**Kick-off: folding powered wheelchair**

Our dealers ask for a powered wheelchair for heavier adults who travel by car. It is used indoors and on pavements, in rain as well, and must go into a family car without a hoist. We plan 3,000 chairs a year.

**Driving**
- Carries 150 kg at up to 8 km/h, steered with one hand. It stops when the control is let go, and stays braked without power.
- Climbs and holds an 8 degree slope without tipping backward, at any backrest setting.
- Climbs a 20 mm threshold from standstill.
- Turns on the spot within a radius of 900 mm.
- Runs 20 km on level ground per charge. The battery comes out by hand, and also charges on the chair.

**Size and mass**
- Passes doorways 750 mm clear, and is at most 1,100 mm long at any backrest setting.
- Folds by hand, without taking parts off, into a boot space of 900 x 750 x 600 mm.
- Weighs no more than 35 kg with its battery.

**Sitting**
- The backrest reclines over at least 25 degrees.
- The gap between the armrests adjusts by at least 50 mm. They swing clear for a sideways transfer.

**Strength**
- Footplate 1,000 N down; armrest 760 N down; backrest 400 N rearward; push handle 380 N up.
- Steps met at speed count as three times the static load.

**Service**
Dealers change tyres, battery and covers with ordinary hand tools.

**Our shop**
We build and assemble mobility aids. We have two welders, and their hours are our tightest limit. Long-life tooling is acceptable, but hand fitting at assembly is not.

# The design

**What the loads say**

I allow 39 kg for the chair, so 189 kg rolls and weighs 1,854 N. The rider's weight acts about 349 mm behind the front axle. With a 620 mm wheelbase and a third of the chair's weight in front, the front wheels carry 770 N and the rear wheels 1,084 N. A step triples these.

On 8 degrees the chair needs 1,854 x sin 8° = 258 N, plus 37 N of rolling drag at 2 %. On wheels of 127 mm radius that is 18.7 N m each.

**Which way it folds**

| Choice | Alternative | Why it loses |
|---|---|---|
| Fold lengthwise | Cross-brace, folding sideways | Front wheel to anti-tip wheel stays 941 mm long; the boot has 900 |
| Rigid front wheels with rim rollers | 150 mm castors | The threshold needs 714 N; the drives peak at 598 N |
| | 254 mm castors, 40 mm trail | They sweep 334 mm; about 170 mm is free beside the footplate |
| Geared motors beside the wheels | Direct-drive hub motors | 15 times the torque needs a stator of about 150 x 60 mm; the rim is 42 mm wide |
| Cast side frames | Welded tube frames | Too many welding hours |

Back links turn by 133 degrees about the front frame. They carry the rear legs, and a long link on each side guides these, so one movement brings the rear wheels forward and lays the backrest down. Seat links bring the seat along. The folded chair stands on its rear tyres and two flip-out wheels.

When the chair is open, the rider's weight presses the back links against their stops. Two hooks on one tube only keep it from folding when lifted. Either side lever frees both.

**Pull in the fold links**

About 450 N of each rear wheel's load comes through its leg. It acts 235 mm behind the leg pivot, and the link pulls 61 mm from it: 450 x 235 / 61 = 1.7 kN. A step also pushes the wheel rearward, and I estimate 6.7 kN for it. The links are 8 mm plate; their narrowest section between the eyes sees about 120 MPa.

**Getting over the threshold**

A 127 mm radius wheel on a 20 mm edge needs 0.64 of its load, or 490 N. Two drives at 38 N m give 598 N. Each rear wheel, with about 610 N on it by then, needs 610 N x 68.4 mm = 42 N m at the edge. That is over the peak, so the rear wheels rely on the 620 mm of run after the front ones are up. Fully reclined, the rider's weight lies perhaps 60 mm further back, which adds 1,471 x 60 / 620 / 2 = 71 N to each rear wheel: 681 N x 68.4 mm = 47 N m. To climb from rest, motors and bridges must peak at 53 N m, an eighth above that; their heat and the gear teeth have to be worked out again, and the tyres' grip on the edge tested.

Each front wheel has five large and five small rollers, 70 and 44 mm in diameter, so the nose slides sideways as the rear wheels steer. Its swing arm rises 23 mm at the wheel. A rubber stop inside the spring starts to work after 6.8 mm of spring travel. There is no damper.

**Drive and brakes**

Two 17:68 stages give 16:1. A 1.25 N m motor gives 20 N m, or 19 after losses, and 38 at peak. The second stage carries 38 / 0.0425 = 894 N on its teeth, about 170 MPa at the pinion's roots.

The wheel acts 38 mm outside the outer bearing. At 3 g that is 1,630 N x 38 mm = 62 N m, or 128 MPa in the 17 mm shaft. The 6003 bearing then sees twice the wheel's load, 3.3 kN, its full static rating. Fully reclined, it sees 3 x 613 N x 2 = 3.7 kN, which is too much: a 6203, rated at 4.75 kN, must replace it, in a larger seat.

A 2 N m spring-applied brake on each rotor holds 32 N m at the wheel; the slope asks 16.4. A lever frees it for pushing.

**Feet, arms and back**

- 1,000 N on the footplate, 168 mm ahead of its hinge, presses the loop's heel on the front cross member with 4 to 5 kN. The hinge block's screws therefore pass through sleeves and clamp the member's thick screw port, not its 2.2 mm walls.
- 760 N on an armrest puts 760 x 138 / 43 = 2.4 kN on a 12 mm steel stop pin, which rests on the steel head of the seat pivot.
- 400 N at the top of the backrest puts 1.4 kN on each 8 mm recline pin, or 28 MPa.

**Pieces at 3,000 a year**

| Pieces | Material | Process, and what it asks |
|---|---|---|
| Side frames, back links, legs, swing arms, armrest posts | A380 | Die casting; draft, thin ribbed walls, bored seats |
| Cross members, hinge block | 6063-T6 | Sawn extrusion; one constant section |
| Fold and seat links | 6061-T6 | Laser-cut plate |
| Seat loop, cross tube, hooks | S355 | Bent, sawn or cut, then welded |
| Gears; drive shafts | 16MnCr5; 42CrMo4 | Turned; teeth hobbed and hardened |
| Roller brackets | Sintered steel | Pressed flat, pin holes drilled |
| Rollers | TPU on PA6-GF30 | Overmoulded |
| Seat pan, back shell, footplate | PA6-GF30 | Injection moulding; ribs |
| Covers; mudguards | ASA; PP | Injection moulding |
| Battery shells, dock | PC-ABS V0 | Injection moulding |

Only the seat frame, cross tube and latch need welding. Motors, brakes, bearings, bushes, tyres, joystick and cell pack are bought.

**Power across the fold**

The pack holds 25.2 V x 20 Ah = 504 Wh behind a 40 A fuse. The controller lies under it between the legs, so the motor leads never cross the fold. Only a 4.5 mm bus cable does on each side. Its free loop is 290 mm; fold and armrest need 240.

**Two halves, then one chair**

1. Join the side frames by the front cross member and cross tube; add suspension, front wheels and footplate.
2. Build a gear motor on each leg; join the legs; add dock, controller, covers and wheels.
3. Hang the back links on the rear half, and bring it to the front frame with the fold links. The basket goes in before their rear pivots.
4. Fit backrest, seat, armrests with the fold pivots, and cushions. The battery goes in last.

For a new tyre, the wheel comes off its axle nut and six screws part the rim. Two spring clips release the battery.

**Check against the brief**

| Target | Verdict |
|---|---|
| 150 kg, steps at 3 g | Missed by my sums, and to be tested once mended: I estimate 200 MPa at some casting corners, against 160 MPa proof stress. Thicker walls and wider radii must bring them below that with a margin, and will add mass. The model that follows lacks these thicker corners, the higher peak torque, the stronger wheel bearings, the latch's second catch and a hold for the basket's mesh; all five hold up its release, as does the dealers' answer on the mass |
| 8 km/h | Not shown yet: it asks 167 rpm of the 254 mm wheels, so about 2,670 of the motors; whether their winding reaches that on a nearly empty pack has to be worked out |
| Steered with one hand | Met: one joystick, on the right armrest |
| Climb 8 degrees | Met for short climbs: 18.7 N m against 38 at peak; long ones to be tested, as only 19 N m is rated |
| Hold 8 degrees | Met: nearly twice the need |
| No tipping | To be tested with the back reclined, also starting uphill at the higher peak torque, which lifts the nose; anti-tip wheels stand 35 mm off the floor |
| 20 mm threshold | Missed if the rear wheels stand at the edge: 42 N m, or 47 reclined, against 38. To be tested with the front wheels at it: 490 of 598 N on a dry floor, then a run-up for the rear ones |
| Turning radius 900 mm | Met: about 800 |
| 20 km | To be tested; rolling drag takes 206 of 504 Wh |
| Stop on release, brake without power | Brakes fall without current; release to be tested |
| Doorway 750 mm | Met: 640 |
| Length 1,100 mm | Met: about 990, and 1,060 fully reclined |
| Folded 900 x 750 x 600 mm | Met by layout: about 770 x 640 x 520, with no parts taken off; the effort by hand is to be tested |
| 35 kg | Missed: about 39 kg estimated |
| Recline 25 degrees | Met: 30, in four positions |
| Armrest gap 50 mm, swing clear | Met: 60 mm; they swing back 84 degrees |
| Footplate, armrest, backrest, handle loads | To be tested; only the forces on heel and pins are worked out above, and the screws, the handle and the moulded parts still need their sums |
| Rain | To be tested |
| Battery out by hand, charging on the chair | Met: clips, and a socket on the pack |
| Hand tools | Met: hex keys, a 16 mm socket and a cross-head screwdriver |
| 3,000 a year, two welders | Welding hours to be tested in a pilot run |
| No hand fitting | Intended: dowels and bored seats place the parts; the tolerances across links, stops and hooks have still to be added up |

One weak spot stays open: the basket's mesh gathers between seat and drives in the fold, and may rub there, or catch on a brake lever or a stand wheel. It needs a strap or cord that draws it clear.

The latch has no second catch. A knocked lever could let a lifted chair fold on someone's hands, so it needs one that holds by itself and takes a movement of its own to free. A tube for each hook would do that, but keeps both hands on the levers and leaves none to start the fold. A catch that one hand can free, and its place beside the hooks, have still to be worked out.

The extra mass is in the motors, pivots and castings, and I see no cheap way to lose 4 kg. Would the dealers take 39 kg, and a little more for the thicker corners?

design.py (build123d, millimetres) builds the pieces and their assembly, and ends with product, the parts list, where each made piece names the folder of its shop programs. Its other words: bodies: what moves as one, the first standing still; joins: how the copies of a body hold; joints: a tree, each at 0 in the pose drawn; stops: copies that meet at the end of a range; loops: pins that close a linkage; couples: gears, screws, belts and cables; rolls: how it runs on the floor; springs: their two ends; cables: drawn only; order: each copy with the way it comes from, and how far; show: about six seconds of the product at work; along: threaded on before the wire is fixed; slings: cloth or cord fast to two bodies; bends: pressed aside as the other moves; seat: steadied by a rider; limbs: a latch, tab or flap that bends as part of its piece; carries: the load of its use; yearly: how many are made in a year; spec: the ratings, loads, sizes and flows of such a product; drives: what moves each axis; tools: tool points with their payload. Part 1 of 6:

FILE: design.py
"""Folding powered wheelchair with omni front wheels.

Chair coordinates: x to the rider's left, y rearward from the front axle, z up. A pair of numbers is (y, z) in the side view.
Pieces that lie in the side view are drawn for the left side, with their Z along the chair's x.
"""
import math
from bisect import bisect
from functools import cache, reduce
from itertools import accumulate

from build123d import *


def polar(centre, radius, angle):
    return (centre[0] + radius * math.cos(math.radians(angle)), centre[1] + radius * math.sin(math.radians(angle)))


def heading(start, end):
    return math.degrees(math.atan2(end[1] - start[1], end[0] - start[0]))


def eye(centre, radius):
    """In an outline: an arc about a centre. Every other entry is a corner, (x, y, its radius)."""
    return (*centre, radius, "eye")


def both_sides(half):
    """An outline that is symmetric about Y, from its half on +X."""
    return [*half, *[(-p[0], *p[1:]) for p in reversed(half) if p[0]]]


def oblong(length, width, radius, centre=(0, 0), angle=0):
    return [(*polar(polar(centre, u * length / 2, angle), v * width / 2, angle + 90), radius) for u, v in ((-1, -1), (1, -1), (1, 1), (-1, 1))]


def hole(at, along, d, depth, **more):
    """A hole from its mouth; depth is that of its full diameter."""
    return dict(at=tuple(at), along=tuple(along), d=d, depth=depth, **more)


def tapped(at, along, size, depth, **more):
    return hole(at, along, TAP_DRILL[size], depth + 2 * PITCH[size], tap=size, tap_depth=depth, **more)


def reamed(at, along, d, depth):
    return hole(at, along, d - 0.25 if d > 13 else round(d - 0.22, 1), depth, ream=d, countersink=round(d + 0.8, 1))


def journal(end, face, head):
    """A pin that is pressed through a casting until its cone head lies flush, and stands out of this face as far as end."""
    return [(PIVOT_RUN - 0.3, end), (PIVOT_RUN, end + 0.3), (PIVOT_RUN, face), (PIVOT_PRESS, face + 0.5), (PIVOT_PRESS, head - 1.5), (PIVOT_PRESS + 1.5, head)]


def journal_seat(point, face, head):
    return reamed((*point, head), DOWN, PIVOT_D, head - face + 2) | {"countersink": PIVOT_D + 3}


def eye_seat(point, face):
    """A flat-bottomed hole: the eye bolt's shoulder is drawn against its floor, and the head stays off the cheek."""
    return hole((*point, face), UP, 8.1, EYE_SEAT, flat=True)


def cored(at, along, d, depth, draft=0.5):
    """A hole that a pin of the mould forms."""
    return hole(at, along, d, depth, cored=True, draft=draft)


# ---------------------------------------------------------------- general sizes
SIDES = (1, -1)  # left, right
UP, DOWN = (0, 0, 1), (0, 0, -1)
DRAFT, CORE_DRAFT, RIB = 1.5, 2.5, 3  # die castings: outside, inside, a rib's crest
SKIN = 2.4  # wall of the moulded covers
PITCH = {3: 0.5, 4: 0.7, 5: 0.8, 6: 1, 8: 1.25, 10: 1.5, 12: 1.75}
TAP_DRILL = {3: 2.5, 4: 3.3, 5: 4.2, 6: 5, 8: 6.8, 10: 8.5, 12: 10.2}
CLEAR = {3: 3.4, 4: 4.5, 5: 5.5, 6: 6.6, 8: 9}
PIN_SEAT = {3: 2.98, 4: 3.98, 6: 5.98, 8: 7.97, 10: 9.97, 12: 11.97}  # the undersize reamer for an m6 pin that is pressed in; bushes are sold oversize, for an H7 seat
PIVOT_D, PIVOT_SEAT, PIVOT_RUN, PIVOT_PRESS = 15, 17, 7.49, 7.515  # the main pivots: size, seat of a bush, radius in the bushes, radius in the casting
PILOT, PASS, WELL = 2.8, 3.9, 7.6  # for 3.5 mm tapping screws: pilot, clearance, room for the head
TAIL_SPRING = (26.04, 21.4, 0.3, 1.4)  # a wave washer: outside, bore, sheet, working height
P_CLIP_D, P_CLIP_W, P_CLIP_T, P_CLIP_REACH = 4, 10, 1.2, 10  # a P-clip that grips the 4.5 mm bus cable: bore, width, band, from the cable to the screw
P_CLIP_AXIS, P_CLIP_LEGS = P_CLIP_D / 2 + P_CLIP_T, 2 * P_CLIP_T
END_PLAY, LEAD_IN, K5, M5, TIGHT, SLIP = 0.2, 0.5, 0.004, 0.005, 0.01, 0.01  # K5, M5: what a shaft has over its bearing's radius; TIGHT, SLIP: what an M7 housing lacks of its diameter, and an H7 one has over it

# ---------------------------------------------------------------- axes
WHEEL_R = 127
FRONT_AXLE, FRONT_TRACK = (0, WHEEL_R), 285
REAR_AXLE, REAR_TRACK = (620, WHEEL_R), 289
SWING_PIVOT, SWING_TRAVEL = (104, 184), 12
SHOCK_TOP, SHOCK_FOOT, SHOCK_X, EYE_SEAT = (68, 252), (2, 152), 216, 29.7
FOOT_PIVOT, FOOT_FLIP = (88, 152), 75
FOLD_PIVOT, FOLD = (419, 470), 133.2  # back links and armrests turn about it
LEG_PIVOT = (385, 387)
LINK_FRONT, LINK_REAR = (216, 300), (482, 340)
SEAT_HANG = (463, 480)  # the seat hangs here, and the backrest reclines about it
SEAT_LINK_TOP, SEAT_LINK_FOOT = (239, 441), (326, 377)
CROSS_TUBE = (348, 371)
LATCH_PIVOT, STRIKER, LATCH_LIFT = (399, 410), (356, 423), 16
RECLINE_STEPS = (-20, -10, 0, 10)
ARM_FLIP, ARM_SHIFT = 84, 15

# ---------------------------------------------------------------- front frame
FRAME_IN, FRAME_PART, FRAME_OUT, FRAME_WEB, FRAME_WALL = 217, 219.5, 241, 3.5, 4.5
CHEEK_IN, CHEEK_OUT = 250, 264  # the plate that carries the fold pivot
DISC_SPRING, SPRING_RING = (31.5, 16.3, 1.25, 1.5), (21, 15.1, 1.5)  # sunk in the cheek: DIN 2093 B 31.5, pressed from 2.15 to this height, and its DIN 988 ring
SPRING_FLOOR = CHEEK_OUT - SPRING_RING[2] - DISC_SPRING[3]
MEMBER_W, MEMBER_H, MEMBER_R, MEMBER_WALL, PORT_PITCH, PORT_BOSS = 44, 32, 6, 2.2, 22, 13
FRONT_MEMBER, FRONT_MEMBER_END = (112, 118), 190
PORT_WALL, PORT_DOWEL, PORT_SEAT = 10, (10, 8.2, 12), 7  # a hollow dowel round each port screw keeps the frame square: outside, bore, length
PORT_LAND, FOOT_FLOOR = 15, 5  # the width of the land under the port screws, and the floor beside it in the side frame
FRONT_PORTS = [(FRONT_MEMBER[0] + k * PORT_PITCH / 2, FRONT_MEMBER[1]) for k in (-1, 1)]
SWING_PIN_R, SWING_PIN_AT = 27, -78  # the pin that ends the suspension's travel
SWING_PIN = polar(SWING_PIVOT, SWING_PIN_R, SWING_PIN_AT)
FRAME = [(86, 98, 9), (138, 98, 9), (138, 140, 20), (126, 160, 30), (124, 200, 40), (114, 240, 40), (140, 283, 60), (196, 311, 24),
         eye(LINK_FRONT, 10), (231, 325, 8), (352, 372, 3), (345, 404, 3), (120, 324, 80), (86, 303, 50), eye(SHOCK_TOP, 11.5), (90, 232, 16), (94, 204, 20),
         eye(SWING_PIVOT, 14), (95, 160, 20), (86, 140, 14)]
FRAME_RIBS = [((90, 140), (134, 140)), ((92, 212), (119, 218)), ((84, 236), (116, 250)),
              ((76, 284), (128, 264)), ((108, 294), (102, 311)), ((108, 294), (136, 278)), ((188, 329), (181, 345)),
              ((262, 356), (256, 371)), ((262, 356), (268, 340))]
FOOT_SPINE = ((FRONT_MEMBER[0], 95), (FRONT_MEMBER[0], SWING_PIN[1]))  # a rib between the port screws, down to their wall
FRAME_SPINES = [((92, SWING_PIN[1]), (130, SWING_PIN[1]), 7), (SWING_PIVOT, (130, SWING_PIVOT[1]), 16),  # (from, to, thickness), as high as the walls: across the knuckle
                ((160, 295.5), (194, 311), 6), ((184, 305), (214.6, 325), 4.5), ((214.6, 325), (234, 329), 4), (LINK_FRONT, (213, 354), 3.5)]  # the lower wall, carried on over the link's lug
KNUCKLE_CORE = polar(SWING_PIVOT, 14, 0)  # cores the rib behind the pivot
KNUCKLE, KNUCKLE_WALL = [(80, 130, 1), (145, 130, 1), (145, 224, 1), (80, 209, 1)], 7  # the walls are thicker where the wheel's overhang bends the frame sideways
SIDE_COVER_SCREWS, COVER_CORNER, COVER_SEAT = [(108, 294), (188, 329), (262, 356)], (113, 270), 241  # a short screw holds the cover's lower corner
FRAME_COVER_SCREWS = [*SIDE_COVER_SCREWS, COVER_CORNER]
FLANGE_SCREWS, LINER_SCREWS = [(296, 368), (321, 378)], [(122, 278), (152, 322), (240, 348), (278, 369)]
FRAME_FOOT = oblong(50, 38, 8, FRONT_MEMBER)
CLEVIS, CLEVIS_IN, EYE_GAP = [eye(SHOCK_TOP, 11), eye((93, 262), 11)], 200, 16.4
CHEEK = [(338, 356, 8), (400, 376, 16), (404, 436, 9), eye(FOLD_PIVOT, 27), (376, 441, 24), eye(STRIKER, 9), (338, 404, 14)]
CHEEK_POCKET = [*CHEEK[:2], (400.5, 439, 20), CHEEK[3], (382, 438, 24), *CHEEK[5:]]  # the walls swell where they turn into the neck
STOP_FACE = 369.6  # the back link bears on it when the chair is open
STOP_WALL = [(365, 350, 1), (370.4, 350, 1), (370.4, 406, 6), (358, 424, 1), (354, 421, 1), (365, 404, 4)]
CHEEK_ROOM = [(STOP_FACE, 340, 2), (460, 340, 2), (460, 510, 2), (STOP_FACE, 510, 2)]
LINK_IN, LINK_T, LINK_BOSS = 203.5, 8, 212.5
LINK_BOSS_D, LINK_SUNK = 19, 15.6  # the shoulders of the fold links' pivots are sunk in the castings


def link_seat(point):
    return (point, 10 + SLIP, LINK_BOSS, LINK_BOSS + LINK_SUNK)


def port_holes(ports, face):
    return [h for p in ports for h in (hole((*p, face), UP, CLEAR[8], PORT_WALL + 1), reamed((*p, face), UP, PORT_DOWEL[0] + 0.03, PORT_SEAT))]


FRAME_HOLES = [journal_seat(SWING_PIVOT, FRAME_IN, FRAME_OUT), reamed((*SWING_PIN, FRAME_IN), UP, PIN_SEAT[8], 26), tapped((*LINK_FRONT, LINK_BOSS), UP, 8, 31),
               eye_seat(SHOCK_TOP, CLEVIS_IN), tapped((*SHOCK_TOP, FRAME_OUT), DOWN, 6, 13.5), reamed((*FOLD_PIVOT, CHEEK_IN), UP, PIVOT_SEAT, 16),
               reamed((*STRIKER, FRAME_IN), UP, PIN_SEAT[8], 49), *[tapped((*p, FRAME_IN), UP, 6, 20) for p in FLANGE_SCREWS],
               *port_holes(FRONT_PORTS, FRONT_MEMBER_END), *[hole((*p, COVER_SEAT - 3), UP, PASS, 4) for p in FRAME_COVER_SCREWS], *[tapped((*p, FRAME_IN), UP, 3, FRAME_WEB + 2) for p in LINER_SCREWS]]
FRAME_SEATS = [link_seat(LINK_FRONT)]
COVER_RIM, SIDE_RIM, COVER_ORIGIN, COVER_SLOPE = 220, FRAME_IN, (90, 260), 30
SIDE_COVER_ROWS = [(-72, -74, -8, 245), (-48, -73, 16, 246), (-24, -70, 35, 247), (0, -65, 47, 249), (20, -37, 52, 251), (42, -18, 53, 254), (70, -12, 49, 256), (100, -13, 43, 256), (180, -23, 28, 256), (300, -41, 10, 256)]  # along, lower edge, upper edge, crown
SIDE_COVER_ENDS = [[(20, 236, 1), (20, 140, 1), (164, 140, 1), (164, 184, 1), (108, 226, 30), (84, 256, 40), (51, 257, 6), (40, 236, 1)], [(336.5, 330, 1), (400, 330, 1), (400, 440, 1), (336.5, 440, 1)]]
SIDE_COVER_PANEL, GROOVE = [(128, 366, 2), (160, 325, 24), (180, 320, 20), (321, 377, 14), (330, 392, 10), (330, 440, 2), (128, 440, 2)], (2.5, 0.6)  # a groove runs round it: width, depth
SHOCK_NOTCH = [(226, 205, 1), (270, 205, 1), (269, 228, 6), (252, 230, 20), (226, 240, 1)]  # (z, x)
LINER_T, LINER_NOSE, LINER_BULGE = 2, [(42, 246, 4), (116, 246, 4), (116, 304, 22), (73, 304, 22)], 206  # a white liner closes each cover inboard, and swells over the shock's clevis
LINER_END = [(20, 270, 1), (20, 150, 1), (164, 150, 1), (108, 232, 10), (108, 279, 17)]
TUBE_D, TUBE_WALL, FLANGE_T = 22, 1.5, 3
TUBE_FLANGE = [eye(FLANGE_SCREWS[0], 9), eye(CROSS_TUBE, 15), eye(FLANGE_SCREWS[1], 9)]
SEAT_LINK_IN, LUG_T = 157, 10
TUBE_LUG = [eye(SEAT_LINK_FOOT, 10), eye(CROSS_TUBE, 16)]

# ---------------------------------------------------------------- suspension
SWING_IN, SWING_STEP, SWING_OUT, EYE_BOSS = 198, 215.8, 232, 240
SWING_HEEL = polar(SWING_PIVOT, SWING_PIN_R, SWING_PIN_AT + SWING_TRAVEL / 2)
SWING = [eye(FRONT_AXLE, 12.5), (48, 129, 60), (84, 145, 30), eye(SWING_HEEL, 12), eye(SWING_PIVOT, 16), (72, 191, 60), (27, 151, 14), eye(SHOCK_FOOT, 10.5)]
SWING_ROOM = [(6, 115, 3), (48, 130, 60), (84, 147, 30), eye(SWING_HEEL, 10.5), eye(SWING_PIVOT, 14), (73, 189, 58), (30, 152.5, 20), (6, 140, 3)]
SWING_RELIEF = [(46, SWING_OUT + 14, 2), (85, SWING_STEP, 22), (150, SWING_STEP, 2), (150, SWING_OUT + 14, 2)]  # (y, x): the arm runs out in a ramp to pass the frame
GUARD_SCREWS, GUARD_X = [(30, 138), (58, 153)], 243
SWING_HOLES = [reamed((*FRONT_AXLE, SWING_OUT), DOWN, 16, 36), reamed((*SWING_PIVOT, SWING_IN), UP, PIVOT_SEAT, 20), hole((*SWING_HEEL, SWING_IN), UP, 13.75, 19),
               eye_seat(SHOCK_FOOT, SWING_IN), tapped((*SHOCK_FOOT, EYE_BOSS), DOWN, 6, 14.5), *[tapped((*p, GUARD_X), DOWN, 4, 10) for p in GUARD_SCREWS]]
SWING_RIBS = [((31, 127), (35, 155)), ((35, 155), (56, 135)), ((56, 135), (60, 177)), ((68, 184), (82, 147))]  # a zigzag, which a thicker rib ties to the pivot
JOURNAL = journal(SWING_IN - 1 - END_PLAY, FRAME_IN, FRAME_OUT)
SHOCK_LENGTH, SHOCK_SLOPE = math.dist(SHOCK_FOOT, SHOCK_TOP), heading(SHOCK_FOOT, SHOCK_TOP)
SHOCK_BODY = [(7, -9), (8, -8), (8, 39), (7, 40), (7, 57.5), (6.5, 58)]  # (radius, length); thread M16 x 1.5 from 14 to 40
SHOCK_BORE, SHOCK_THREAD, SHOCK_DRAIN = 10, (14, 40), 11.5
BUMP_STOP = [(10, 0), (10, 22), (7.5, 34)]  # rubber, inside the spring
SHOCK_ROD = [(3.5, -88), (3.98, -87.5), (3.98, -17), (7.5, -17), (8, -16.5), (8, 8), (7, 9)]
COLLAR_AT, COLLAR_T, SPRING_D, SPRING_WIRE, SEAT_T = 19, 8, 38, 5, 4
SPRING_LENGTH = SHOCK_LENGTH + SHOCK_ROD[2][1] - SEAT_T - COLLAR_AT - COLLAR_T
GUARD_SECTION, GUARD_CREST, GUARD_BEAD = [(2, GUARD_X, 0), (117, GUARD_X, 36), (137, 253, 34), (151, 272, 24), (150, 291, 10), (139, 294, 0)], 279.3, 3  # (radius, x, corner); the x of the hood's top; the bead on its leading edge
FRONT_GUARD = [(-20, 108, 12), (70, 112, 30), (152, 172, 6), (152, 300, 5), (12, 300, 5), (6, 245, 60), (-22, 170, 60)]
GUARD_EDGE = [(-40, 176, 1), (-14, 176, 1), (9, 244.5, 57), (15, 300, 1), (-40, 300, 1)]

# ---------------------------------------------------------------- omni wheel; Z points outward from its middle
ROLLERS, WHEEL_TURN = 5, 180  # a large roller points forward
LARGE_AT, LARGE_HALF, LARGE_CUP, LARGE_CORE, LARGE_HUB = 92, 36, 24.2, 27.2, 11
LARGE_RIBS, LARGE_RIB = 10, [(7, 1), (7, 10), (11.4, 10.6), (21.2, 25), (25, 31), (25, 1)]  # they follow the brackets that reach into the cups
SMALL_AT, SMALL_HALF, SMALL_CORE = 105, 32, 8
TREAD_RIBS, BRACKET_T = 9, 12
BRACKET = both_sides([(8, 26, 4), (8, 61, 4), (5, 68, 4), (9.6, 77.6, 3), (22, 73.6, 12), (38.6, 73.8, 1.5), (49, 88.2, 2), (41, 110.5, 3), (33.2, 110.5, 1), (33.2, 85.4, 1.5), (0, 81.4, 130)])
BRACKET_SCREWS, BRACKET_WINDOW = (34, 54), (43, 7)  # radii; radius and diameter of a hole that lightens the stem
HUB_Z, HUB_D, HUB_FLANGE, HUB_PAD = (-25, 19), 37, -10, 20
HUB_STAR = [p for k in range(ROLLERS) for p in ((*polar((0, 0), 48, 72 * k), 60), eye(polar((0, 0), 56, 72 * k + 36), 8.5))]
WHEEL_COVER = [p for k in range(ROLLERS) for p in ((*polar((0, 0), 53, 72 * k), 70), eye(polar((0, 0), 73, 72 * k + 36), 8))]
WHEEL_COVER_Z, WHEEL_COVER_SCREWS = (17, 35), [polar((0, 0), 37, 72 * k) for k in range(ROLLERS)]
AXLE_SPACER, SPACER_BORE = 28, 12.25
HUB_FACES = [FRONT_TRACK + z for z in HUB_Z]
AXLE = [(7.6, SWING_IN + 0.5), (8.015, SWING_IN + 2), (8.015, SWING_OUT), (9, SWING_OUT), (9, HUB_FACES[0] - 3), (8, HUB_FACES[0] - 2), (8, HUB_FACES[0]), (5.995, HUB_FACES[0]), (5.995, HUB_FACES[1] - 0.8),
        (5.7, HUB_FACES[1] - 0.5)]  # pressed into the swing arm up to its collar
BRACKET_SEAT = 3  # the depth of the pockets that locate the brackets on the hub
HUB_HOLES = [*[tapped((*polar((0, 0), r, 72 * k + 36), -BRACKET_T / 2), DOWN, 6, 14) for k in range(ROLLERS) for r in BRACKET_SCREWS], *[tapped((*p, HUB_PAD), DOWN, 4, 10) for p in WHEEL_COVER_SCREWS]]

# ---------------------------------------------------------------- footplate
FOOTPLATE_AT, FOOTPLATE_TILT, FOOTPLATE_T, FOOTPLATE_SKIN = (0, 102), -5.5, 19, 3.5
FOOTPLATE = both_sides([(0, -177, 700), (140, -166, 42), (148, -70, 50), (70, 6, 16), (28, 6, 5), (27, -30, 22)])
FOOT_SLOT = both_sides([(0, -148, 300), (56, -142, 8), (56, -119, 8), (0, -125, 300)])
FOOT_SCREWS, LOOP_X = [(s * 45, y) for s in SIDES for y in (-62, -24)], 45
LOOP_PLAN = both_sides([(62, -76, 6), (62, 104, 14)])
LOOP_ARCH, LOOP_WINDOW = both_sides([(64.5, 70, 1), (54.5, 172, 27)]), both_sides([(30.5, -100, 3), (30.5, 60, 13)])  # the arch (x, z), whose legs splay
LOOP_TOP = [(-80, 106.2), (4, 98.1), (12, 112), (58, 168), (72, 173), (110, 173)]
LOOP_UNDER = [(-80, 92), (14, 83), (89.2, 110), (89.9, 137), (110, 141)]
LOOP_BLOCK = [(90, 134, 1), (134, 134, 1), (134, 142, 2), (104, 142, 3), eye(FOOT_PIVOT, 11)]
LOOP_BLOCK_W, BLOCK_SCREWS = 53, [(s * 16, FRONT_PORTS[1][0]) for s in SIDES]
BLOCK_SLEEVE, BLOCK_SLEEVE_L = 12, (MEMBER_H - PORT_BOSS) / 2  # each screw clamps the cross member's rear port boss between two sleeves, which pass through its thin walls

# ---------------------------------------------------------------- back links and latch
BACK_LINK_PART, BACK_LINK_IN, BACK_LINK_OUT, BACK_LINK_WALL = 227, 236, 249, 3
RECLINE_R, RECLINE_AT = 72, 52
RECLINE_PIN, RECLINE_STOP = polar(SEAT_HANG, RECLINE_R, RECLINE_AT), polar(SEAT_HANG, 36, RECLINE_AT)
HOLD_OUT = polar(RECLINE_PIN, 9, RECLINE_AT + 180)  # a knob that is pulled and turned rests on this pin, so that one hand frees both sides in turn
BACK_LINK = [eye(LEG_PIVOT, 15), (409.8, 400, 10), (409.8, 440, 8), (440, 448, 14), (452, 469, 10), eye(SEAT_HANG, 12), (482, 478, 14), (521, 494, 16), (525, 552, 60), (522, 596, 6), (506, 596, 6), (494, 560, 40),
             (462, 542, 16), (442, 500, 24), eye(FOLD_PIVOT, 25), (375, 424, 40)]
BACK_LINK_SHOULDER = [(520, BACK_LINK_OUT + 0.5, 1), (543, BACK_LINK_OUT + 0.5, 22), (574, 231, 70), (604, 228.5, 1), (604, 262, 1), (520, 262, 1)]  # (z, x): it sweeps in to the backrest's edge
KNOB_SEAT, KNOB_ROOM = 244.5, [(490, 519, 17), (540, 506, 2), (540, 580, 2), (490, 580, 2)]  # the recline knob lies in a step behind the link's front edge
BACK_LINK_RELIEF = [(350, 350, 2), (448, 350, 2), (448, 460, 2), (350, 460, 2)]
BACK_LINK_RAMP = [(340, BACK_LINK_PART - 2, 1), (446, BACK_LINK_PART - 2, 1), (420, BACK_LINK_IN, 20), (340, BACK_LINK_IN, 1)]  # (z, x): above the leg's nose and the latch tube, the walls rise to their full depth
BACK_LINK_ROOM = [(388, 454, 6), (405, 440, 6), (435, 451, 14), (448, 473, 10), *BACK_LINK[5:-3], (444, 497, 30), BACK_LINK[-2]]  # the walls are thicker below the fold's pivot and the seat's
BACK_LINK_HEEL, HEEL_FLOOR = [(375, 392, 2), (390, 397, 2), (399.5, 390.5, 2.5), (403.5, 402, 4), (402.5, 439, 3), (390.5, 450, 2), (382.5, 424, 30)], 241  # the lower arm is twisted as well as bent, and its pocket is shallow
BACK_LINK_STAYS = [(FOLD_PIVOT, (389, 463)), (FOLD_PIVOT, (433, 446)), (SEAT_HANG, (444, 502))]  # ribs as high as the walls
LATCH_SPRING_AT, LATCH_SPRING, LATCH_SPRING_D = (416.5, 416), 30, 9  # each spring holds its hook shut with 43 N, which is 20 N at a lever for the two
HOOK_IN, HOOK_T = 211.6, 4
FOLD_SUNK, ANVIL_D, ANVIL_OUT = 8, 24, 262.6  # the seat pivot's head is the anvil of the armrest's stop
BACK_LINK_HOLES = [journal_seat(LEG_PIVOT, BACK_LINK_IN, BACK_LINK_OUT), tapped((*FOLD_PIVOT, BACK_LINK_OUT), DOWN, 10, 25.5),
                   reamed((*SEAT_HANG, BACK_LINK_OUT), DOWN, PIVOT_D, 24), hole((*LATCH_PIVOT, BACK_LINK_OUT), DOWN, CLEAR[6], 14, countersink=13.6), reamed((*RECLINE_STOP, BACK_LINK_PART), UP, PIN_SEAT[6], 24),
                   hole((*RECLINE_PIN, BACK_LINK_PART), UP, 8.1, 15), hole((*RECLINE_PIN, KNOB_SEAT), DOWN, 5.2, 3), reamed((*HOLD_OUT, KNOB_SEAT), DOWN, PIN_SEAT[3], 8),
                   hole((LATCH_SPRING_AT[0], LATCH_SPRING_AT[1] + LATCH_SPRING - 2, HOOK_IN + HOOK_T / 2), (0, 1, 0), LATCH_SPRING_D + 0.2, 2)]
BACK_LINK_SEATS = [(FOLD_PIVOT, PIVOT_D + SLIP, BACK_LINK_OUT, BACK_LINK_OUT - FOLD_SUNK)]
CATCH_PIN, CATCH_D = polar(SEAT_HANG, 46, -86), 8  # on the seat hanger: as the chair folds, it lifts the hook's pawl, which then props it
PAWL = [(410, 452, 3), (*polar(LATCH_PIVOT, 68.3, 72.5), 0.6), (*polar(LATCH_PIVOT, 68.3, 81), 1.5), (400, 454, 20), (398, 424, 6)]  # at rest, its back lies on the seat of the spring
HOOK = [eye(LATCH_PIVOT, 11), (423, 406, 3), (423, 416, 1), (418.5, 416, 0.5), (418.5, 422, 1), (414.5, 422, 1), (414.5, 416, 0.5), (410, 416, 1), *PAWL, (379, 424, 8), (377, 484, 4), (367, 484, 4), (366, 436, 20),
        (363, 416.6, 2), (350.4, 420.5, 1), (352.9, 427.4, 1), (349, 428, 2), (339, 415, 4), (360, 405, 20)]
TIE_ROD_D, TIE_ROD_WALL, LATCH_TUBE_D, LATCH_TUBE_WALL = 10, 2.5, 13.5, 1.6
LOCK_PIN = [(3.4, 0), (3.98, 0.6), (3.98, 10.7), (2.9, 10.7), (2.9, 15.8), (2.5, 15.8), (2.5, 22.8), (1.5, 22.8), (1.5, 24.3), (2, 24.3), (2, 29.2), (1.5, 29.7)]
LOCK_PIN_TIP, LOCK_PULL, LOCK_KNOB = 221.7, 5.2, [(5.5, 0), (6, 0.5), (6, 4.5), (11.5, 4.5), (12, 5), (12, 7.5), (11, 8.5)]

# ---------------------------------------------------------------- backrest; X across, Y up its chord, Z forward
BACK_ORIGIN, BACK_SLOPE, BACK_SKIN = (498, 570), 66, 3.2
BACK = both_sides([(220, -42, 44), (220, 170, 900), (201, 394, 90), (0, 407, 1500)])
BACK_SHELL = both_sides([(140, -42, 40), (182, -66, 12), (222.6, -66, 8), *[p for p in BACK if p[0] >= 0 < p[1]]])  # its ears fill the corners beside the cushion, down to the hinges
BACK_ROWS = [(-70, -14, 86), (0, 0, 74), (60, 14, 56), (120, 21, 44), (180, 23, 38), (240, 21, 36), (300, 15, 33), (360, 8, 25), (420, -1, 14)]  # height, front of the edge, depth of the dish
BACK_EDGE, BACK_RIM, BACK_HOLLOW, BACK_HALF = -18, -4, 14, 220
BACK_PANEL, BACK_SEAMS = both_sides([(165, -14, 50), (138, 318, 56)]), ((11, 1.5), (2, 3))  # a double seam runs round it: how far outside, how deep
BACK_CORES = [(46 * k, -10, -42) for k in range(-3, 4)] + [(s * x, 36, -30) for s in SIDES for x in (92, 138)]  # (x, y, top): the foam is cored where it is thickest
PLATE_IN, PLATE_T, PLATE_FACE, CLINCH_HOLE = 221.9, 4, -38, 8.7
SPAR_X, SPAR_W, SPAR_SOLE, SPAR_END, SPAR_RIBS = 200, 28, (0, 106), (216, 4), (30, 54, 78, 110, 145)  # a ribbed trough in each edge of the shell lies on the recline plate, and runs out above it
BACK_SCREWS = [(s * SPAR_X, v) for s in SIDES for v in (14, 93)]
RECLINE_AXIS = polar((0, 0), math.dist(BACK_ORIGIN, SEAT_HANG), heading(BACK_ORIGIN, SEAT_HANG) - BACK_SLOPE)
PLATE_BEND, PLATE_LEG = math.pi / 2 * PLATE_T * 1.38, 30
PLATE_TIP = PLATE_FACE + PLATE_T - PLATE_BEND - PLATE_LEG
RECLINE_PLATE = [eye(RECLINE_AXIS, 15), (-36, -48, 10), (-14, -48, 8), (-4, -29, 2), (2, -29, 2), (2, PLATE_TIP, 6), (SPAR_SOLE[1], PLATE_TIP, 6), (SPAR_SOLE[1], -27, 8), (-18, 17, 30)]  # in the flat
HANDLE_FOOT, HANDLE_TILT, HANDLE_H = (300, -27), -44, 30
HANDLE = both_sides([(184, -50, 7), (184, 112, 52), (0, 126, 1200)])
HANDLE_GAP = both_sides([(154, -70, 7), (154, 86, 28), (0, 98, 1200)])
HANDLE_SCREWS = [(s * 169, v) for s in SIDES for v in (313, 328)]
BACK_TAPE = oblong(100, 220, 4, (0, 130))
BAG_ORIGIN, BAG_SLOPE, BAG_LID, TAPE = (627, 525), 77, 52, 2
BAG = both_sides([(166, 0, 58), (134, 338, 58)])

# ---------------------------------------------------------------- seat; its origin is the top of the seat links, on the tubes' centre
SEAT_TILT, RAIL_X, RAIL_ENDS, RAIL_BEND, RAIL_SEAM = -3, 187, (-116, 250), 55, 1
BOW_AT, BOW_D, BOW_DROP, BOW_SLOPE, BOW_BEND, BOW_SHORT = -38, 20, 31, 38, 40, 6  # its ends stop this short of the rails' axes, and are notched to fit them
RAIL_DIP, RAIL_RAMP = 11.5, 34  # the rails dip by this angle, this far before the rear corners, so that the rear run lies behind the bow
SPLICE = oblong(70, 14, 3)  # welded across the seam of the loop
SEAT_LUG, SEAT_LUG_IN = oblong(38, 22, 8, (-5, 0)), RAIL_X - TUBE_D / 2 - LUG_T
SEAT = both_sides([(0, -156, 1500), (213, -146, 92), (213, 40, 300), (172, 292, 70)])  # to pass between the hangers
PAN_TOP, CUSHION_TOP, CUSHION_EDGE, CLOTH = TUBE_D / 2 + 2.8, 81, 44, 1
DECK, DECK_RISE, DECK_SLOPE = oblong(360, 350, 50, (0, 71)), 15, 45  # the pan rises between the rails, over its ribs
DECK_RIBS, ARCH_AT, ARCH_R = (-76, *range(-22, 160, 36)), 194, 2600  # the last rib is an arch that stands on the ends of the two keels
DECK_TOP = PAN_TOP + DECK_RISE
PIPING_Z, FOAM_CORES = 39, [(x, y) for x in (-46, 0, 46) for y in range(-68, 210, 46)]  # the foam is cored from below
PAN_SCREWS = [(s * RAIL_X, y) for s in SIDES for y in (-30, 110)]
SEAT_TAPES, SEAT_DISHES = [(s * 100, 70) for s in SIDES], [oblong(116, 260, 45, (s * 88, 50)) for s in SIDES]
HANGER_IN, HANGER_T = RAIL_X + TUBE_D / 2, 5  # the hangers also prop the back links apart, by the flanges of their bushes
HANGER = [(398, 426, 4), (456, 412, 8), eye(CATCH_PIN, 9), eye(SEAT_HANG, 13), (420, 442, 20), (396, 440, 4)]  # its foot is welded on into the rail's corner
FOLD_LINK_L, SEAT_LINK_L = math.dist(LINK_FRONT, LINK_REAR), math.dist(SEAT_LINK_FOOT, SEAT_LINK_TOP)
FOLD_LINK_HALF, FOLD_LINK_EYE = 11, 13
FOLD_LINK_STOP, FOLD_LINK_WAIST = (97, -20), (149, 3.2)  # straight on its line of pull; folded, a toe lies on the rear cross member, and a scallop passes the cross tube
FOLD_LINK = [eye((0, 0), FOLD_LINK_EYE), (FOLD_LINK_STOP[0] - 24, -FOLD_LINK_HALF, 30), *[(FOLD_LINK_STOP[0] + u, FOLD_LINK_STOP[1], 4) for u in (-6, 6)], (FOLD_LINK_STOP[0] + 24, -FOLD_LINK_HALF, 30),
             eye((FOLD_LINK_L, 0), FOLD_LINK_EYE), (FOLD_LINK_WAIST[0] + 34, FOLD_LINK_HALF, 30), (*FOLD_LINK_WAIST, 50), (FOLD_LINK_WAIST[0] - 34, FOLD_LINK_HALF, 30)]
SEAT_LINK = [eye((0, 0), 10), eye((SEAT_LINK_L, 0), 10)]
FOLD_LINK_SLOTS = [[eye((u, 0), 3) for u in span] for span in ((48, 74), (86, 110), (186, 215))]
SEAT_LINK_SLOTS = [[eye((SEAT_LINK_L / 2 + u, 0), 3.5) for u in span] for span in ((-35, -7), (7, 35))]

# ---------------------------------------------------------------- basket; Y runs along the fold links from their front pivots
BASKET_W, BASKET_L, BASKET_AT, BASKET_R, BASKET_RIM, BASKET_FLOOR = 377, 330, 132, 18, 12, 155
BAND_Z, BAND_T, HOOP_D, HOOP_Z, HOOP_CLIP_T, HOOP_END = (-14, 16), 2, 4, -11.7, 1, 240  # a wire hoop, clipped to the links, keeps the rim square; it is open at the rear, where the battery closes on it
BASKET_STUDS, BASKET_EYE = [(35, -3.5), (228, -3.5)], 10.2  # the rear corners hang on the link pivots of the legs, which stretch the rear edge

# ---------------------------------------------------------------- rear legs and drives
MODULE_1, MODULE_2, PINION, GEAR, BACKLASH = 1, 1.25, 17, 68, 0.08
LAY_AT, MOTOR_AT = 5, 112
LAY_AXIS = polar(REAR_AXLE, MODULE_2 * (PINION + GEAR) / 2, LAY_AT)
MOTOR_AXIS = polar(LAY_AXIS, MODULE_1 * (PINION + GEAR) / 2, MOTOR_AT)
LEG_IN, NOSE_OUT, LEG_OUT, CASE_FLOOR, CASE_OUT = 217, 234.8, 243, 246, 249
LEG_WEB, CASE_WALL = 3, 3
LEG = [eye(LEG_PIVOT, 14), (458, 380, 16), eye(LINK_REAR, 10), (497, 303, 100), (530, 252, 200), (546, 196, 100), (552, 176, 10), (586, 146, 8), (632, 164, 4), (607, 248, 200), (579, 309, 150), (543, 365, 150),
       (492, 402, 80), (466, 414, 20), (420, 400, 30)]
NOSE_RELIEF = [(350, 350, 2), (436, 350, 2), (474, 363, 2), (464, 390, 2), (464, 440, 2), (350, 440, 2)]
LEG_COVER = [(452, 382, 40), (464, 332, 60), (491, 298, 100), (534, 220, 22), (622, 220, 22), (586, 313, 150), (549, 371, 150), (496, 410, 80), (456, 428, 21)]
LEG_COVER_OUT, LEG_COVER_SCREWS, LEG_PORT, LEG_OUTLET = 256, [(505, 366), (552, 306)], (566, 236), (484, 415, 246)
LEG_CLIP, LEG_CLIP_AT = (497, 382), 240  # it grips the bus cable before its loop
LEG_CLIP_SCREW = polar(LEG_CLIP, P_CLIP_REACH, LEG_CLIP_AT)
TYRE_ROOM = (124, 134, 250)  # beside the tyre the cover steps back: from this radius to that one, and to this x
LEG_COVER_PANEL = [(474, 440, 2), (474, 386, 16), (527, 321, 24), (550, 311, 24), (610, 311, 2), (610, 440, 2)]
LEG_RIBS = [((459, 376), (462, 412)), ((505, 366), (516, 383)), ((552, 306), (576, 314)), ((529, 242), (604, 272.6)),
            ((540, 222), (616, 214)), ((594, 217), (583, 264))]
REAR_MEMBER = (572, 192)
LEG_SPINES = [((REAR_MEMBER[0], 156), (REAR_MEMBER[0], 219)), ((604, 172), (594, 217)), (LINK_REAR, (552, 350))]  # as high as the walls: behind the cross member, and along the link's pull
NOSE_ZIGZAG = [(392, 378), (410, 396), (426, 381), (443, 402), (460, 385)]  # ribs against torsion, with a boss where two meet
REAR_PORTS = [(REAR_MEMBER[0] + k * PORT_PITCH / 2, REAR_MEMBER[1]) for k in (-1, 1)]
CASE = [eye(REAR_AXLE, 50), eye(LAY_AXIS, 42), eye(MOTOR_AXIS, 41)]
CASE_SCREWS = [polar(REAR_AXLE, 54, -55), polar(LAY_AXIS, 46, -25), polar(LAY_AXIS, 46.5, 36), polar(REAR_AXLE, 56, 108), polar(REAR_AXLE, 54, 176), polar(REAR_AXLE, 54, -116)]
CASE_DOWELS = [polar(LAY_AXIS, 44, 5), polar(REAR_AXLE, 52, 210)]
REAR_GUARD_AT, REAR_GUARD_SPAN, REAR_GUARD_X, REAR_GUARD_R, REAR_GUARD_HOLES, REAR_GUARD_LEAN = 103, 136, 257, 142, (2, 16), -2
REAR_GUARD_SCREWS = [polar(REAR_AXLE, REAR_GUARD_R, REAR_GUARD_AT + a) for a in REAR_GUARD_HOLES]
REAR_GUARD = [(133, 0, 0), (162, 0, 4), (160, 54, 9), (148, 59, 0)]  # (radius, width, corner)
STAND_PIVOT, STAND_L, STAND_AT, STAND_FLIP, STAND_IN = (486, 386), 70, -40, 90, 204.1  # the folded chair stands on these wheels, which stop past centre; beside the legs, not in them
STAND_AXLE, STAND_STOP = polar(STAND_PIVOT, STAND_L, STAND_AT), polar(STAND_PIVOT, 18.4, STAND_AT - STAND_FLIP / 2)
STAND_ARM = [eye((-14, 0), 10), eye((STAND_L, 0), 10)]
LEG_HOLES = [reamed((*LEG_PIVOT, LEG_IN), UP, PIVOT_SEAT, 20), tapped((*LINK_REAR, LINK_BOSS), UP, 8, 33.5), tapped((*STAND_PIVOT, LINK_BOSS), UP, 6, 15), reamed((*STAND_STOP, LEG_IN), UP, PIN_SEAT[6], 14),
             *port_holes(REAR_PORTS, LEG_IN),
             *[hole((*p, COVER_SEAT - 3), UP, PASS, 4) for p in LEG_COVER_SCREWS], *[tapped((*p, REAR_GUARD_X), DOWN, 4, 12) for p in REAR_GUARD_SCREWS], *[tapped((*p, LEG_IN), UP, 6, 19) for p in CASE_SCREWS],
             *[reamed((*p, LEG_IN), UP, PIN_SEAT[4], 12) for p in CASE_DOWELS], hole((*LEG_PORT, LEG_IN), UP, 10, 5), tapped((*LEG_CLIP_SCREW, LEG_OUT), DOWN, 4, 7)]
LEG_SEATS = [(REAR_AXLE, 35 + SLIP, CASE_FLOOR, 256), (REAR_AXLE, 30, 256, 263.5), (LAY_AXIS, 22 + SLIP, CASE_FLOOR, 253)]  # 6003, lip seal, 608: (centre, diameter, mouth, floor)
LEG_LINK_SEATS = [link_seat(LINK_REAR)]
HOUSING_BACK, HOUSING_END, STATOR_FACE, STATOR_D, CAN_D = 212, 170, 200.5, 70, 77
GEAR_SEATS = [(REAR_AXLE, 28 + SLIP, LEG_IN, 209 - END_PLAY), (LAY_AXIS, 22 + SLIP, LEG_IN, 210 - END_PLAY)]  # 6001, 608; the inner rings are pressed, the outer ones float
MOTOR_SEATS = [(MOTOR_AXIS, STATOR_D + 0.05, HOUSING_END, STATOR_FACE), (MOTOR_AXIS, 28 + SLIP, 207, 215)]  # stator, 6001
SHIELD_SCREWS = [polar((0, 0), 42.5, a) for a in (35, 145, 215, 325)]
LEAD_X, LEAD_PORT, MOTOR_CABLE = 177.4, 10.5, 8.5
HOUSING_HOLES = [*[hole((*p, LEG_IN), DOWN, CLEAR[6], 6) for p in CASE_SCREWS], *[reamed((*p, LEG_IN), DOWN, 4.03, 7) for p in CASE_DOWELS],
                 *[tapped((MOTOR_AXIS[0] + u, MOTOR_AXIS[1] + v, HOUSING_END), UP, 4, 10) for u, v in SHIELD_SCREWS], hole((MOTOR_AXIS[0], MOTOR_AXIS[1] - CAN_D / 2, LEAD_X), (0, 1, 0), LEAD_PORT, 5)]
SHIELD_T, BRAKE_FACE, BRAKE_SCREWS = 4, 11, [polar((0, 0), 33, 120 * k) for k in range(3)]
RELEASE_AT, RELEASE_TURN = -50, 25  # the brakes' levers, for pushing the chair
TAIL_RACE = 6  # the back of the tail bearing, on which a wave washer presses
SHIELD_SEATS = [((0, 0), 26 + SLIP, -2, TAIL_RACE + TAIL_SPRING[-1])]  # 6000
SHIELD_HOLES = [*[hole((*p, 0), UP, CLEAR[4], 5) for p in SHIELD_SCREWS], *[tapped((*p, BRAKE_FACE), DOWN, 4, 9.1) for p in BRAKE_SCREWS]]
# Shafts: (radius, x)
OUTPUT_SHAFT = [(5.5, 209.5), (6 + M5, 210), (6 + M5, 217), (7.5, 217), (7.5, 229), (8.5, 229), (9.025, 230), (9.025, 243), (10.5, 243), (10.5, 246), (8.5 + M5, 246), (8.5 + M5, 264.9), (8.4, 265), (7.48, 265), (7.48, 297.5), (7, 298), (5, 298), (5, 313), (4, 314)]
LAYSHAFT = [(3.6, 210), (4 + K5, 210.4), (4 + K5, 217), (5.5, 217), (5.5, 219), (6.02, 219.6), (6.02, 228), (11.875, 228), (11.875, 244), (5.5, 244), (5.5, 246), (4 + K5, 246), (4 + K5, 252.6), (3.6, 253)]
ROTOR_SHAFT = [(4.5, 140), (4.99, 140.5), (4.99, 163), (5 + M5, 164), (5 + M5, 172), (5.32, 172), (5.48, 172.6), (5.48, 207), (5.83, 207), (6 + M5, 207.4), (6 + M5, 215), (7, 215), (7, 218), (9.5, 218), (9.5, 228.5)]
ROTOR_HUB = [(7, 172), (7.5, 172.5), (7.5, 178.5), (22, 178.5), (22, 180.5), (19.985, 180.5), (19.985, 202), (19.5, 202.5), (8, 202.5), (8, 207)]
FIRST_WHEEL, OUTPUT_WHEEL = (MODULE_1, 12, 219.5, 228, 15), (MODULE_2, 18, 229, 243, 20)  # module, bore, from, to, lightening holes
WHEEL_KEY, BRAKE_KEY = (5, 28, 282.5, 4.5), (3, 10, 147, 3.2)  # width, length, middle, floor
BEAD_R, RIM_HALF, RIM_FLANGE, RIM_LIP, TYRE_W, SPOKE_TOP, HUB_END = 82.5, 21, 92, 17.5, 62, 11, 10
RIM_SCREWS, CAP_SCREWS = [polar((0, 0), 74, 30 + 60 * k) for k in range(6)], [polar((0, 0), 31, 120 * k) for k in range(3)]
SPOKES = [p for k in range(3) for p in ((*polar((0, 0), 80, 120 * k - 7), 2), (*polar((0, 0), 80, 120 * k + 7), 2), (*polar((0, 0), 15, 120 * k + 60), 22))]
HUB_CAP = [p for k in range(3) for p in (eye(polar((0, 0), 34, 120 * k), 7.5), (*polar((0, 0), 14, 120 * k + 60), 30))]
RIM_HOLES = [*[tapped((*p, 0), UP, 5, 11) for p in RIM_SCREWS], *[tapped((*p, SPOKE_TOP), DOWN, 3, 7) for p in CAP_SCREWS], reamed((0, 0, -RIM_HALF), UP, 15, 33)]
REAR_WHEEL_TURN, VALVE_AT, VALVE_D = 80, (-60, 0), 7
TIP_AXLE, TIP_WHEEL_D, TIP_WHEEL_W, TIP_T = (789, 60), 50, 24, 5
TIP_ARM = [eye(CASE_SCREWS[0], 10), eye(TIP_AXLE, 11), (732, 86, 40), eye(CASE_SCREWS[1], 10)]
TIP_WINDOWS = [[(662, 80, 2.5), (720, 69.5, 5), (708, 107, 4), (663, 87, 2.5)], [(729, 68, 2.5), (740, 66, 2.5), (750, 73, 2), (727, 81, 2.5)], [(749, 63, 2), (777, 58, 3), (777, 65, 3), (760, 69.5, 2.5)]]

# ---------------------------------------------------------------- battery, controller and rear covers
BATTERY_FOOT, BATTERY_LEAN, BATTERY_L, BATTERY_W, BATTERY_T = (656, 173), 30, 232, 174, 68
BATTERY = both_sides([(BATTERY_W / 2, 0, 14), (BATTERY_W / 2, BATTERY_L - 6, 46), (0, BATTERY_L + 2, 300)])
BATTERY_SCREWS, BATTERY_LAP = [(s * 62, v) for s in SIDES for v in (16, 207)], 2
CLIP_H, CLIP_ROOT, CLIP_CATCH, CLIP_RIBS, CLIP_PRESS = 14, 134, 88, (105, 111, 117), 3.5  # two spring arms hook into the dock's ears, and are squeezed to lift the battery out
CLIP = [(85.5, CLIP_ROOT, 0.5), (92, CLIP_ROOT, 2), (92, 74, 0.5), (94.4, 74, 0.5), (98, CLIP_CATCH - 2.5, 1), (98, CLIP_CATCH - 0.3, 0.4), (95, CLIP_CATCH - 0.3, 0.4),
        (95, CLIP_ROOT + 3.2, 5), (85.5, CLIP_ROOT + 3.4, 0.5)]
EAR_X, EAR_W, EAR_TOP = 95.7, CLIP_H + 2, 100  # the channel inside each ear

PACK, PACK_AT, SOCKET, CHARGE_AT = (154, 172, 54), 111, (30, 16, 14), (0, 208)
MEMBER_TOP, MEMBER_UNDER = REAR_MEMBER[1] + MEMBER_H / 2, REAR_MEMBER[1] - MEMBER_H / 2
DOCK_WALL, DOCK_RESTS, PLUG_T, PLUG_SCREWS = 2.6, (-66, -44, 44, 66), 6, (-20, 17)  # the plug goes in one way only
DOCK_SCREWS, TAIL_SCREWS, PAN_POSTS = [[(s * x, y) for s in SIDES for x in pair] for pair, y in (((60, 104), 580), ((140, 184), REAR_MEMBER[0]), ((104, 176), 584))]
TAIL_HALF, TAIL_FRONT, TAIL_REAR, TAIL_SEAM, TAIL_TOP, TAIL_CROWN = 216, 543, 724, 168, 222, 6  # cover and pan close the drives in from leg to leg; the top falls by its crown toward each
APRON = both_sides([(88, 134, 24), (126, TAIL_SEAM + 10, 1)])  # (x, z): the cover's lower edge dips in the middle, over the pan
TAIL_SLOPE, TAIL_WINGS, WING_TOP = (690, 186), oblong(246, 74, 16, (0, 627)), 231  # the y and the z at which the rear slope ends: it stays inside the tyres, on which the folded chair stands
SEAM_SCREWS, LEAD_SLOT = [(s * 100, 708) for s in SIDES], (190, 601)  # the bus cable leaves for the leg by this slot
PAN_WALL, PAN_RIM, PAN_FLOOR, SUMP_FLOOR, SUMP_DRAFT, DRAIN_D = 2.2, MEMBER_UNDER, 106, 95, 3, 6
PAN_SIDE = [(678, 95, 24), (718.5, 145, 20), (720.5, PAN_RIM + 10, 1), (554, PAN_RIM + 10, 1)]  # (y, z)
PAN_TOES, TAIL_BROW = ((130, 557), (176, 577), (220, 577)), 188  # (x, y) of the front wall's foot, and the z at which the cover's ends: folded, the links and the basket's hoop lie there
PAN_FACE = both_sides([(140, PAN_FLOOR, 16), (158, 90, 1), (230, 90, 1), (230, PAN_RIM + 20, 1)])  # (x, z): the floor drops under each motor, where its lead turns up
PAN_PLAN = both_sides([(205, 530, 2), (205, 586, 4), (200, 592, 4), (200, 735, 2)])  # it ends short of the gear cases' screws, and steps back for the anti-tip arms
LEVER_SLOT = (121, 8, 683, 152)  # each brake lever stands out through one: x, width, front end, top
SUMP, SUMP_DRAINS, DOCK_DRAINS = oblong(164, 142, 9, (0, 634)), [(s * 50, 580) for s in SIDES], [(s * 81, -27) for s in SIDES]
BOARD_MIDDLE = (0, 16)  # the bridges lie about the origin; relay and inlet behind them
CONTROLLER_AT, CONTROLLER, CONTROLLER_H, BOARD_Z, LID_T = (0, 618, 101), oblong(152, 130, 4.5, BOARD_MIDDLE), 32, 8, 2
BOARD_W, BOARD_H, BOARD_T, BOARD_SCREWS = 132, 120, 1.6, [(u * 61, BOARD_MIDDLE[1] + v * 55) for u in SIDES for v in SIDES]
LID_SCREWS = [(u * 71.5, BOARD_MIDDLE[1] + v * 60.5) for u in SIDES for v in SIDES]
PORT_Z, PORT_H, PLUG_END, SOCKETS = 14.5, 13, 92, {"brake": 19, "motor": 0, "bus": -20}  # the y of the sockets at each side of the board
SOCKET_PEGS = [(s * 61.3, y) for s in SIDES for y in (SOCKETS["bus"], SOCKETS["brake"] - 3.85, SOCKETS["brake"] + 3.85)]  # as Micro-Fit 3.0 headers need them
PLUGS = {"Drive plug": (10.5, 38), "Bus plug": (SOCKETS["bus"], 14)}  # y, width: each lead runs through a moulded plug, which seals its port in the case
LEADS, CONTACT_X, SUPPLY_CORE, SUPPLY_PINS = {"brake": 4, "motor": MOTOR_CABLE, "bus": 4.5}, 62, 4.5, 7.2  # the leads' diameters, and where they meet the sockets' contacts; the supply's cores, and an XT60's pitch
SUPPLY_PORT, SUPPLY_PLUG, HEAT_PAD, HEAT_PAD_T = (0, 66), (20, 12, 26, 44), oblong(66, 34, 3), 0.5  # the plug: width, depth, from, to

# ---------------------------------------------------------------- armrests; the beam's origin is on its seam, above the post
POST_IN, POST_OUT, POST_HUB, POST_X, POST_RECESS, POST_WALL = 265, 289, 282, 277, 44, 4.5
LINING, CAP_RISE = (38, 26, 1.5), 2.4  # the disc spring presses this lining against the fold pivot's collar with 1.85 kN, which holds the armrest with 12 N m
ARM_ORIGIN, ARM_X, ARM_TILT = (400, 712), 273, -4.5
ARM_HALF, ARM_DEPTH, ARM_CROWN, ARM_JOINT, ARM_END, ARM_PLATE_T, ARM_DRAFT = 30.5, 30, 13, -201, 70, 5, 4
ARM_STOP = polar(SEAT_HANG, ANVIL_D / 2 + 6, -95)
POST_TOP = polar(ARM_ORIGIN, ARM_DEPTH + ARM_PLATE_T, ARM_TILT - 90)
POST = [eye(FOLD_PIVOT, 30), eye(ARM_STOP, 12), (468, 520, 80), (457, 583, 200), (433, 648, 40), (*polar(polar(POST_TOP, 43, ARM_TILT), 1, 90), 5), (*polar(polar(POST_TOP, -43, ARM_TILT), 1, 90), 5), (376, 652, 50), (395, 600, 200), (411, 537, 90)]
POST_COVER = [(406, 512, 5), (465, 506, 5), (465, 526, 60), (456, 583, 200), (432, 648, 30), (435, 668, 3), (363, 674, 3), (377, 652, 40), (396, 600, 200), (412, 537, 60)]
POST_COVER_SCREWS, POST_TOP_SCREWS = [(428, 533), (428, 575), (420, 607), (388, 658), (421, 654)], (-24, 24)
POST_RIBS, POST_CREST = [(406, 517), (461, 556), (399, 592), (440, 622), (378, 644)], 270  # a zigzag against torsion; the bus cable lies between its crest and the cover
POST_PORT, POST_PORT_AT, POST_CLIP = (470.7, 489, 275), 185.4, (444, 517, 277.2)  # the bus cable leaves by a grommet, close to the pivot, and is gripped just inside
POST_CLIP_SCREW, POST_PORT_WAY = polar(POST_CLIP, P_CLIP_REACH, 180), (*polar((0, 0), 1, POST_PORT_AT), 0)
POST_REFLECTOR, POST_REFLECTOR_AT, POST_REFLECTOR_LEAN = (75, 16), (437, 537), 92
POST_DOWN, ARM_PORT, ARM_SLEEVE = (*polar((0, 0), 1, ARM_TILT - 90), 0), 9, 8  # the grommet's sleeve lines the post's head
POST_HOLES = [reamed((*FOLD_PIVOT, POST_IN), UP, PIVOT_SEAT, 20), reamed((*ARM_STOP, POST_IN), UP, PIN_SEAT[12], 26), *[tapped((*p, POST_IN), UP, 4, 12) for p in POST_COVER_SCREWS],
              *[tapped((*polar(POST_TOP, u, ARM_TILT), POST_X), POST_DOWN, 6, 10) for u in POST_TOP_SCREWS], hole((*POST_TOP, POST_X), POST_DOWN, ARM_PORT + 3.5, 10),
              hole(POST_PORT, POST_PORT_WAY, ARM_PORT, POST_WALL + 1.5), tapped((*POST_CLIP_SCREW, POST_CLIP[2]), UP, 4, 7)]
CLAMP_SCREWS, ARM_TOP_SCREWS, ARM_TOP_Z, PAD_T = (-55, 55), (-184, -84), -5.5, 3.5
ARM_TOP_RIBS = [(y, -5 if y > -165 else -1.5) for y in range(-194, 60, 15)]  # (y, lower edge): they carry the pad, and locate the top in the beam
ARM_CLIP = (0, -146, -13.2)  # it keeps the pull of the width setting off the pod's plug
ARM_CLIP_SCREW = (P_CLIP_REACH, *ARM_CLIP[1:])
PRONG_SCREWS, PRONG_T, TONGUE = [(s * 22, y) for s in SIDES for y in (-209, -246)], 8, (54, 33, 25)  # a hat-section tongue carries each pod: length, width and depth of its trough
STICK_POD_END, LAMP_POD_END, STICK_AT, STICK_TILT, STICK_PIVOT, STICK_PEG = -358, -276, -247, 18, 21, 17  # a peg keeps the joystick from turning
KEY_BOARD_AT, KEY_BOARD, KEY_BOARD_Z = -308, (44, 72), 3.4
KEY_MAT, KEY_MAT_AT, KEY_BEAD, POD_LAP = (28, 44), -2, 0.4, 1.4  # the board presses the mat's bead against the pod's top, which laps over the base, in sealant
KEY_SOCKETS = [(u * 7, 22) for u in SIDES]  # under the board: bus, joystick
KEYS, GAUGE, KEY_BOARD_SCREWS = [(u * 6.5, y) for u in SIDES for y in (-16, -3)], [(4.5 * k, 14) for k in range(-2, 3)], [(u * 17.5, KEY_MAT_AT + v * 16) for u in SIDES for v in SIDES]
HORN_HOLES = [(x, y) for x in (-5, 0, 5) for y in range(-315, -285, 6)]
BELLY_R, BELLY_Z = 30.7, 0.9  # beam and pods are half-round below their seam: radius, and height of its centre
NOSE_R, NOSE_SLANT, ROOF_DRAFT, NOSE_SCREW_AT = 10, 12, 14, {STICK_POD_END: 25, LAMP_POD_END: 15}  # each pod ends in a slanted shield; how far behind it the side screws lie
LAMP_D, LAMP_DROP, LAMP_BUTTON = 18, 16.5, -232


# ---------------------------------------------------------------- shapes that many pieces share
def outline(points, inset=0.0, least=0.4):
    """The wire of lines and tangent arcs that runs counter-clockwise through corners and round eyes, moved inward by inset."""
    count, centres = len(points), [Vector(p[0], p[1]) for p in points]
    radii = [p[2] if len(p) > 3 else 0 for p in points]
    runs = []
    for i in range(count):
        step = centres[(i + 1) % count] - centres[i]
        way = step.normalized().rotate(Axis.Z, -math.degrees(math.asin((radii[(i + 1) % count] - radii[i]) / step.length)))
        runs.append((way, Vector(way.Y, -way.X), step.dot(way)))
    turns = [math.atan2(runs[i - 1][0].cross(runs[i][0]).Z, runs[i - 1][0].dot(runs[i][0])) for i in range(count)]
    wanted = [0 if radii[i] else points[i][2] * math.tan(abs(turns[i]) / 2) for i in range(count)]
    room = [0.96 * runs[i][2] / max(wanted[i] + wanted[(i + 1) % count], 1e-9) for i in range(count)]
    arcs = []
    for i in range(count):
        (before, out_before, _), (after, out_after, _) = runs[i - 1], runs[i]
        if radii[i]:
            centre, radius = centres[i], radii[i] - inset
        else:
            sign = math.copysign(1, turns[i])
            radius = sign * max(points[i][2] * min(1, room[i - 1], room[i]) - sign * inset, least if sign > 0 else 0.4)
            centre = centres[i] - (out_before + out_after) * ((inset + radius) / (1 + out_before.dot(out_after)))
        arcs.append((centre + out_before * radius, before, centre + out_after * radius))
    edges = []
    for i, (start, way, end) in enumerate(arcs):
        edges += [Edge.make_tangent_arc(start, way, end), Edge.make_line(end, arcs[(i + 1) % count][0])]
    return Wire(edges)


def plate(points, low, high, inset=0.0):
    return Solid.extrude(Face(Pos(0, 0, low) * outline(points, inset)), (0, 0, high - low))


def drafted(points, start, end, draft=DRAFT, edge=0.0, inset=0.0, back=None, back_edge=0.0):
    """An outline drawn from its widest level, start, to end, where its edge is rounded; with back, to the other side as well."""
    levels = [start, end] if back is None else [back, start, end]
    solid = Solid.make_loft([Pos(0, 0, z) * outline(points, inset + abs(z - start) * math.tan(math.radians(draft)), 0.4 + max(edge, back_edge)) for z in levels], ruled=True)
    for z, radius in ((end, edge), (back, back_edge)):
        if radius:
            solid = solid.fillet(radius, solid.edges().filter_by_position(Axis.Z, z - 0.01, z + 0.01).filter_by(lambda e: abs((e @ 0).Z - (e @ 1).Z) < 1e-6))
    return solid


def turned(profile, angle=360):
    """A profile of (radius, z), turned about Z."""
    return Solid.revolve(Face(Wire.make_polygon([(r, 0, z) for r, z in profile])), angle, Axis.Z)


def boss(centre, diameter, start, end, draft=CORE_DRAFT):
    """A round boss or core pin that has this diameter at end and widens toward start."""
    root = diameter / 2 + abs(end - start) * math.tan(math.radians(draft))
    return Pos(*centre) * turned([(0, start), (root, start), (diameter / 2, end), (0, end)])
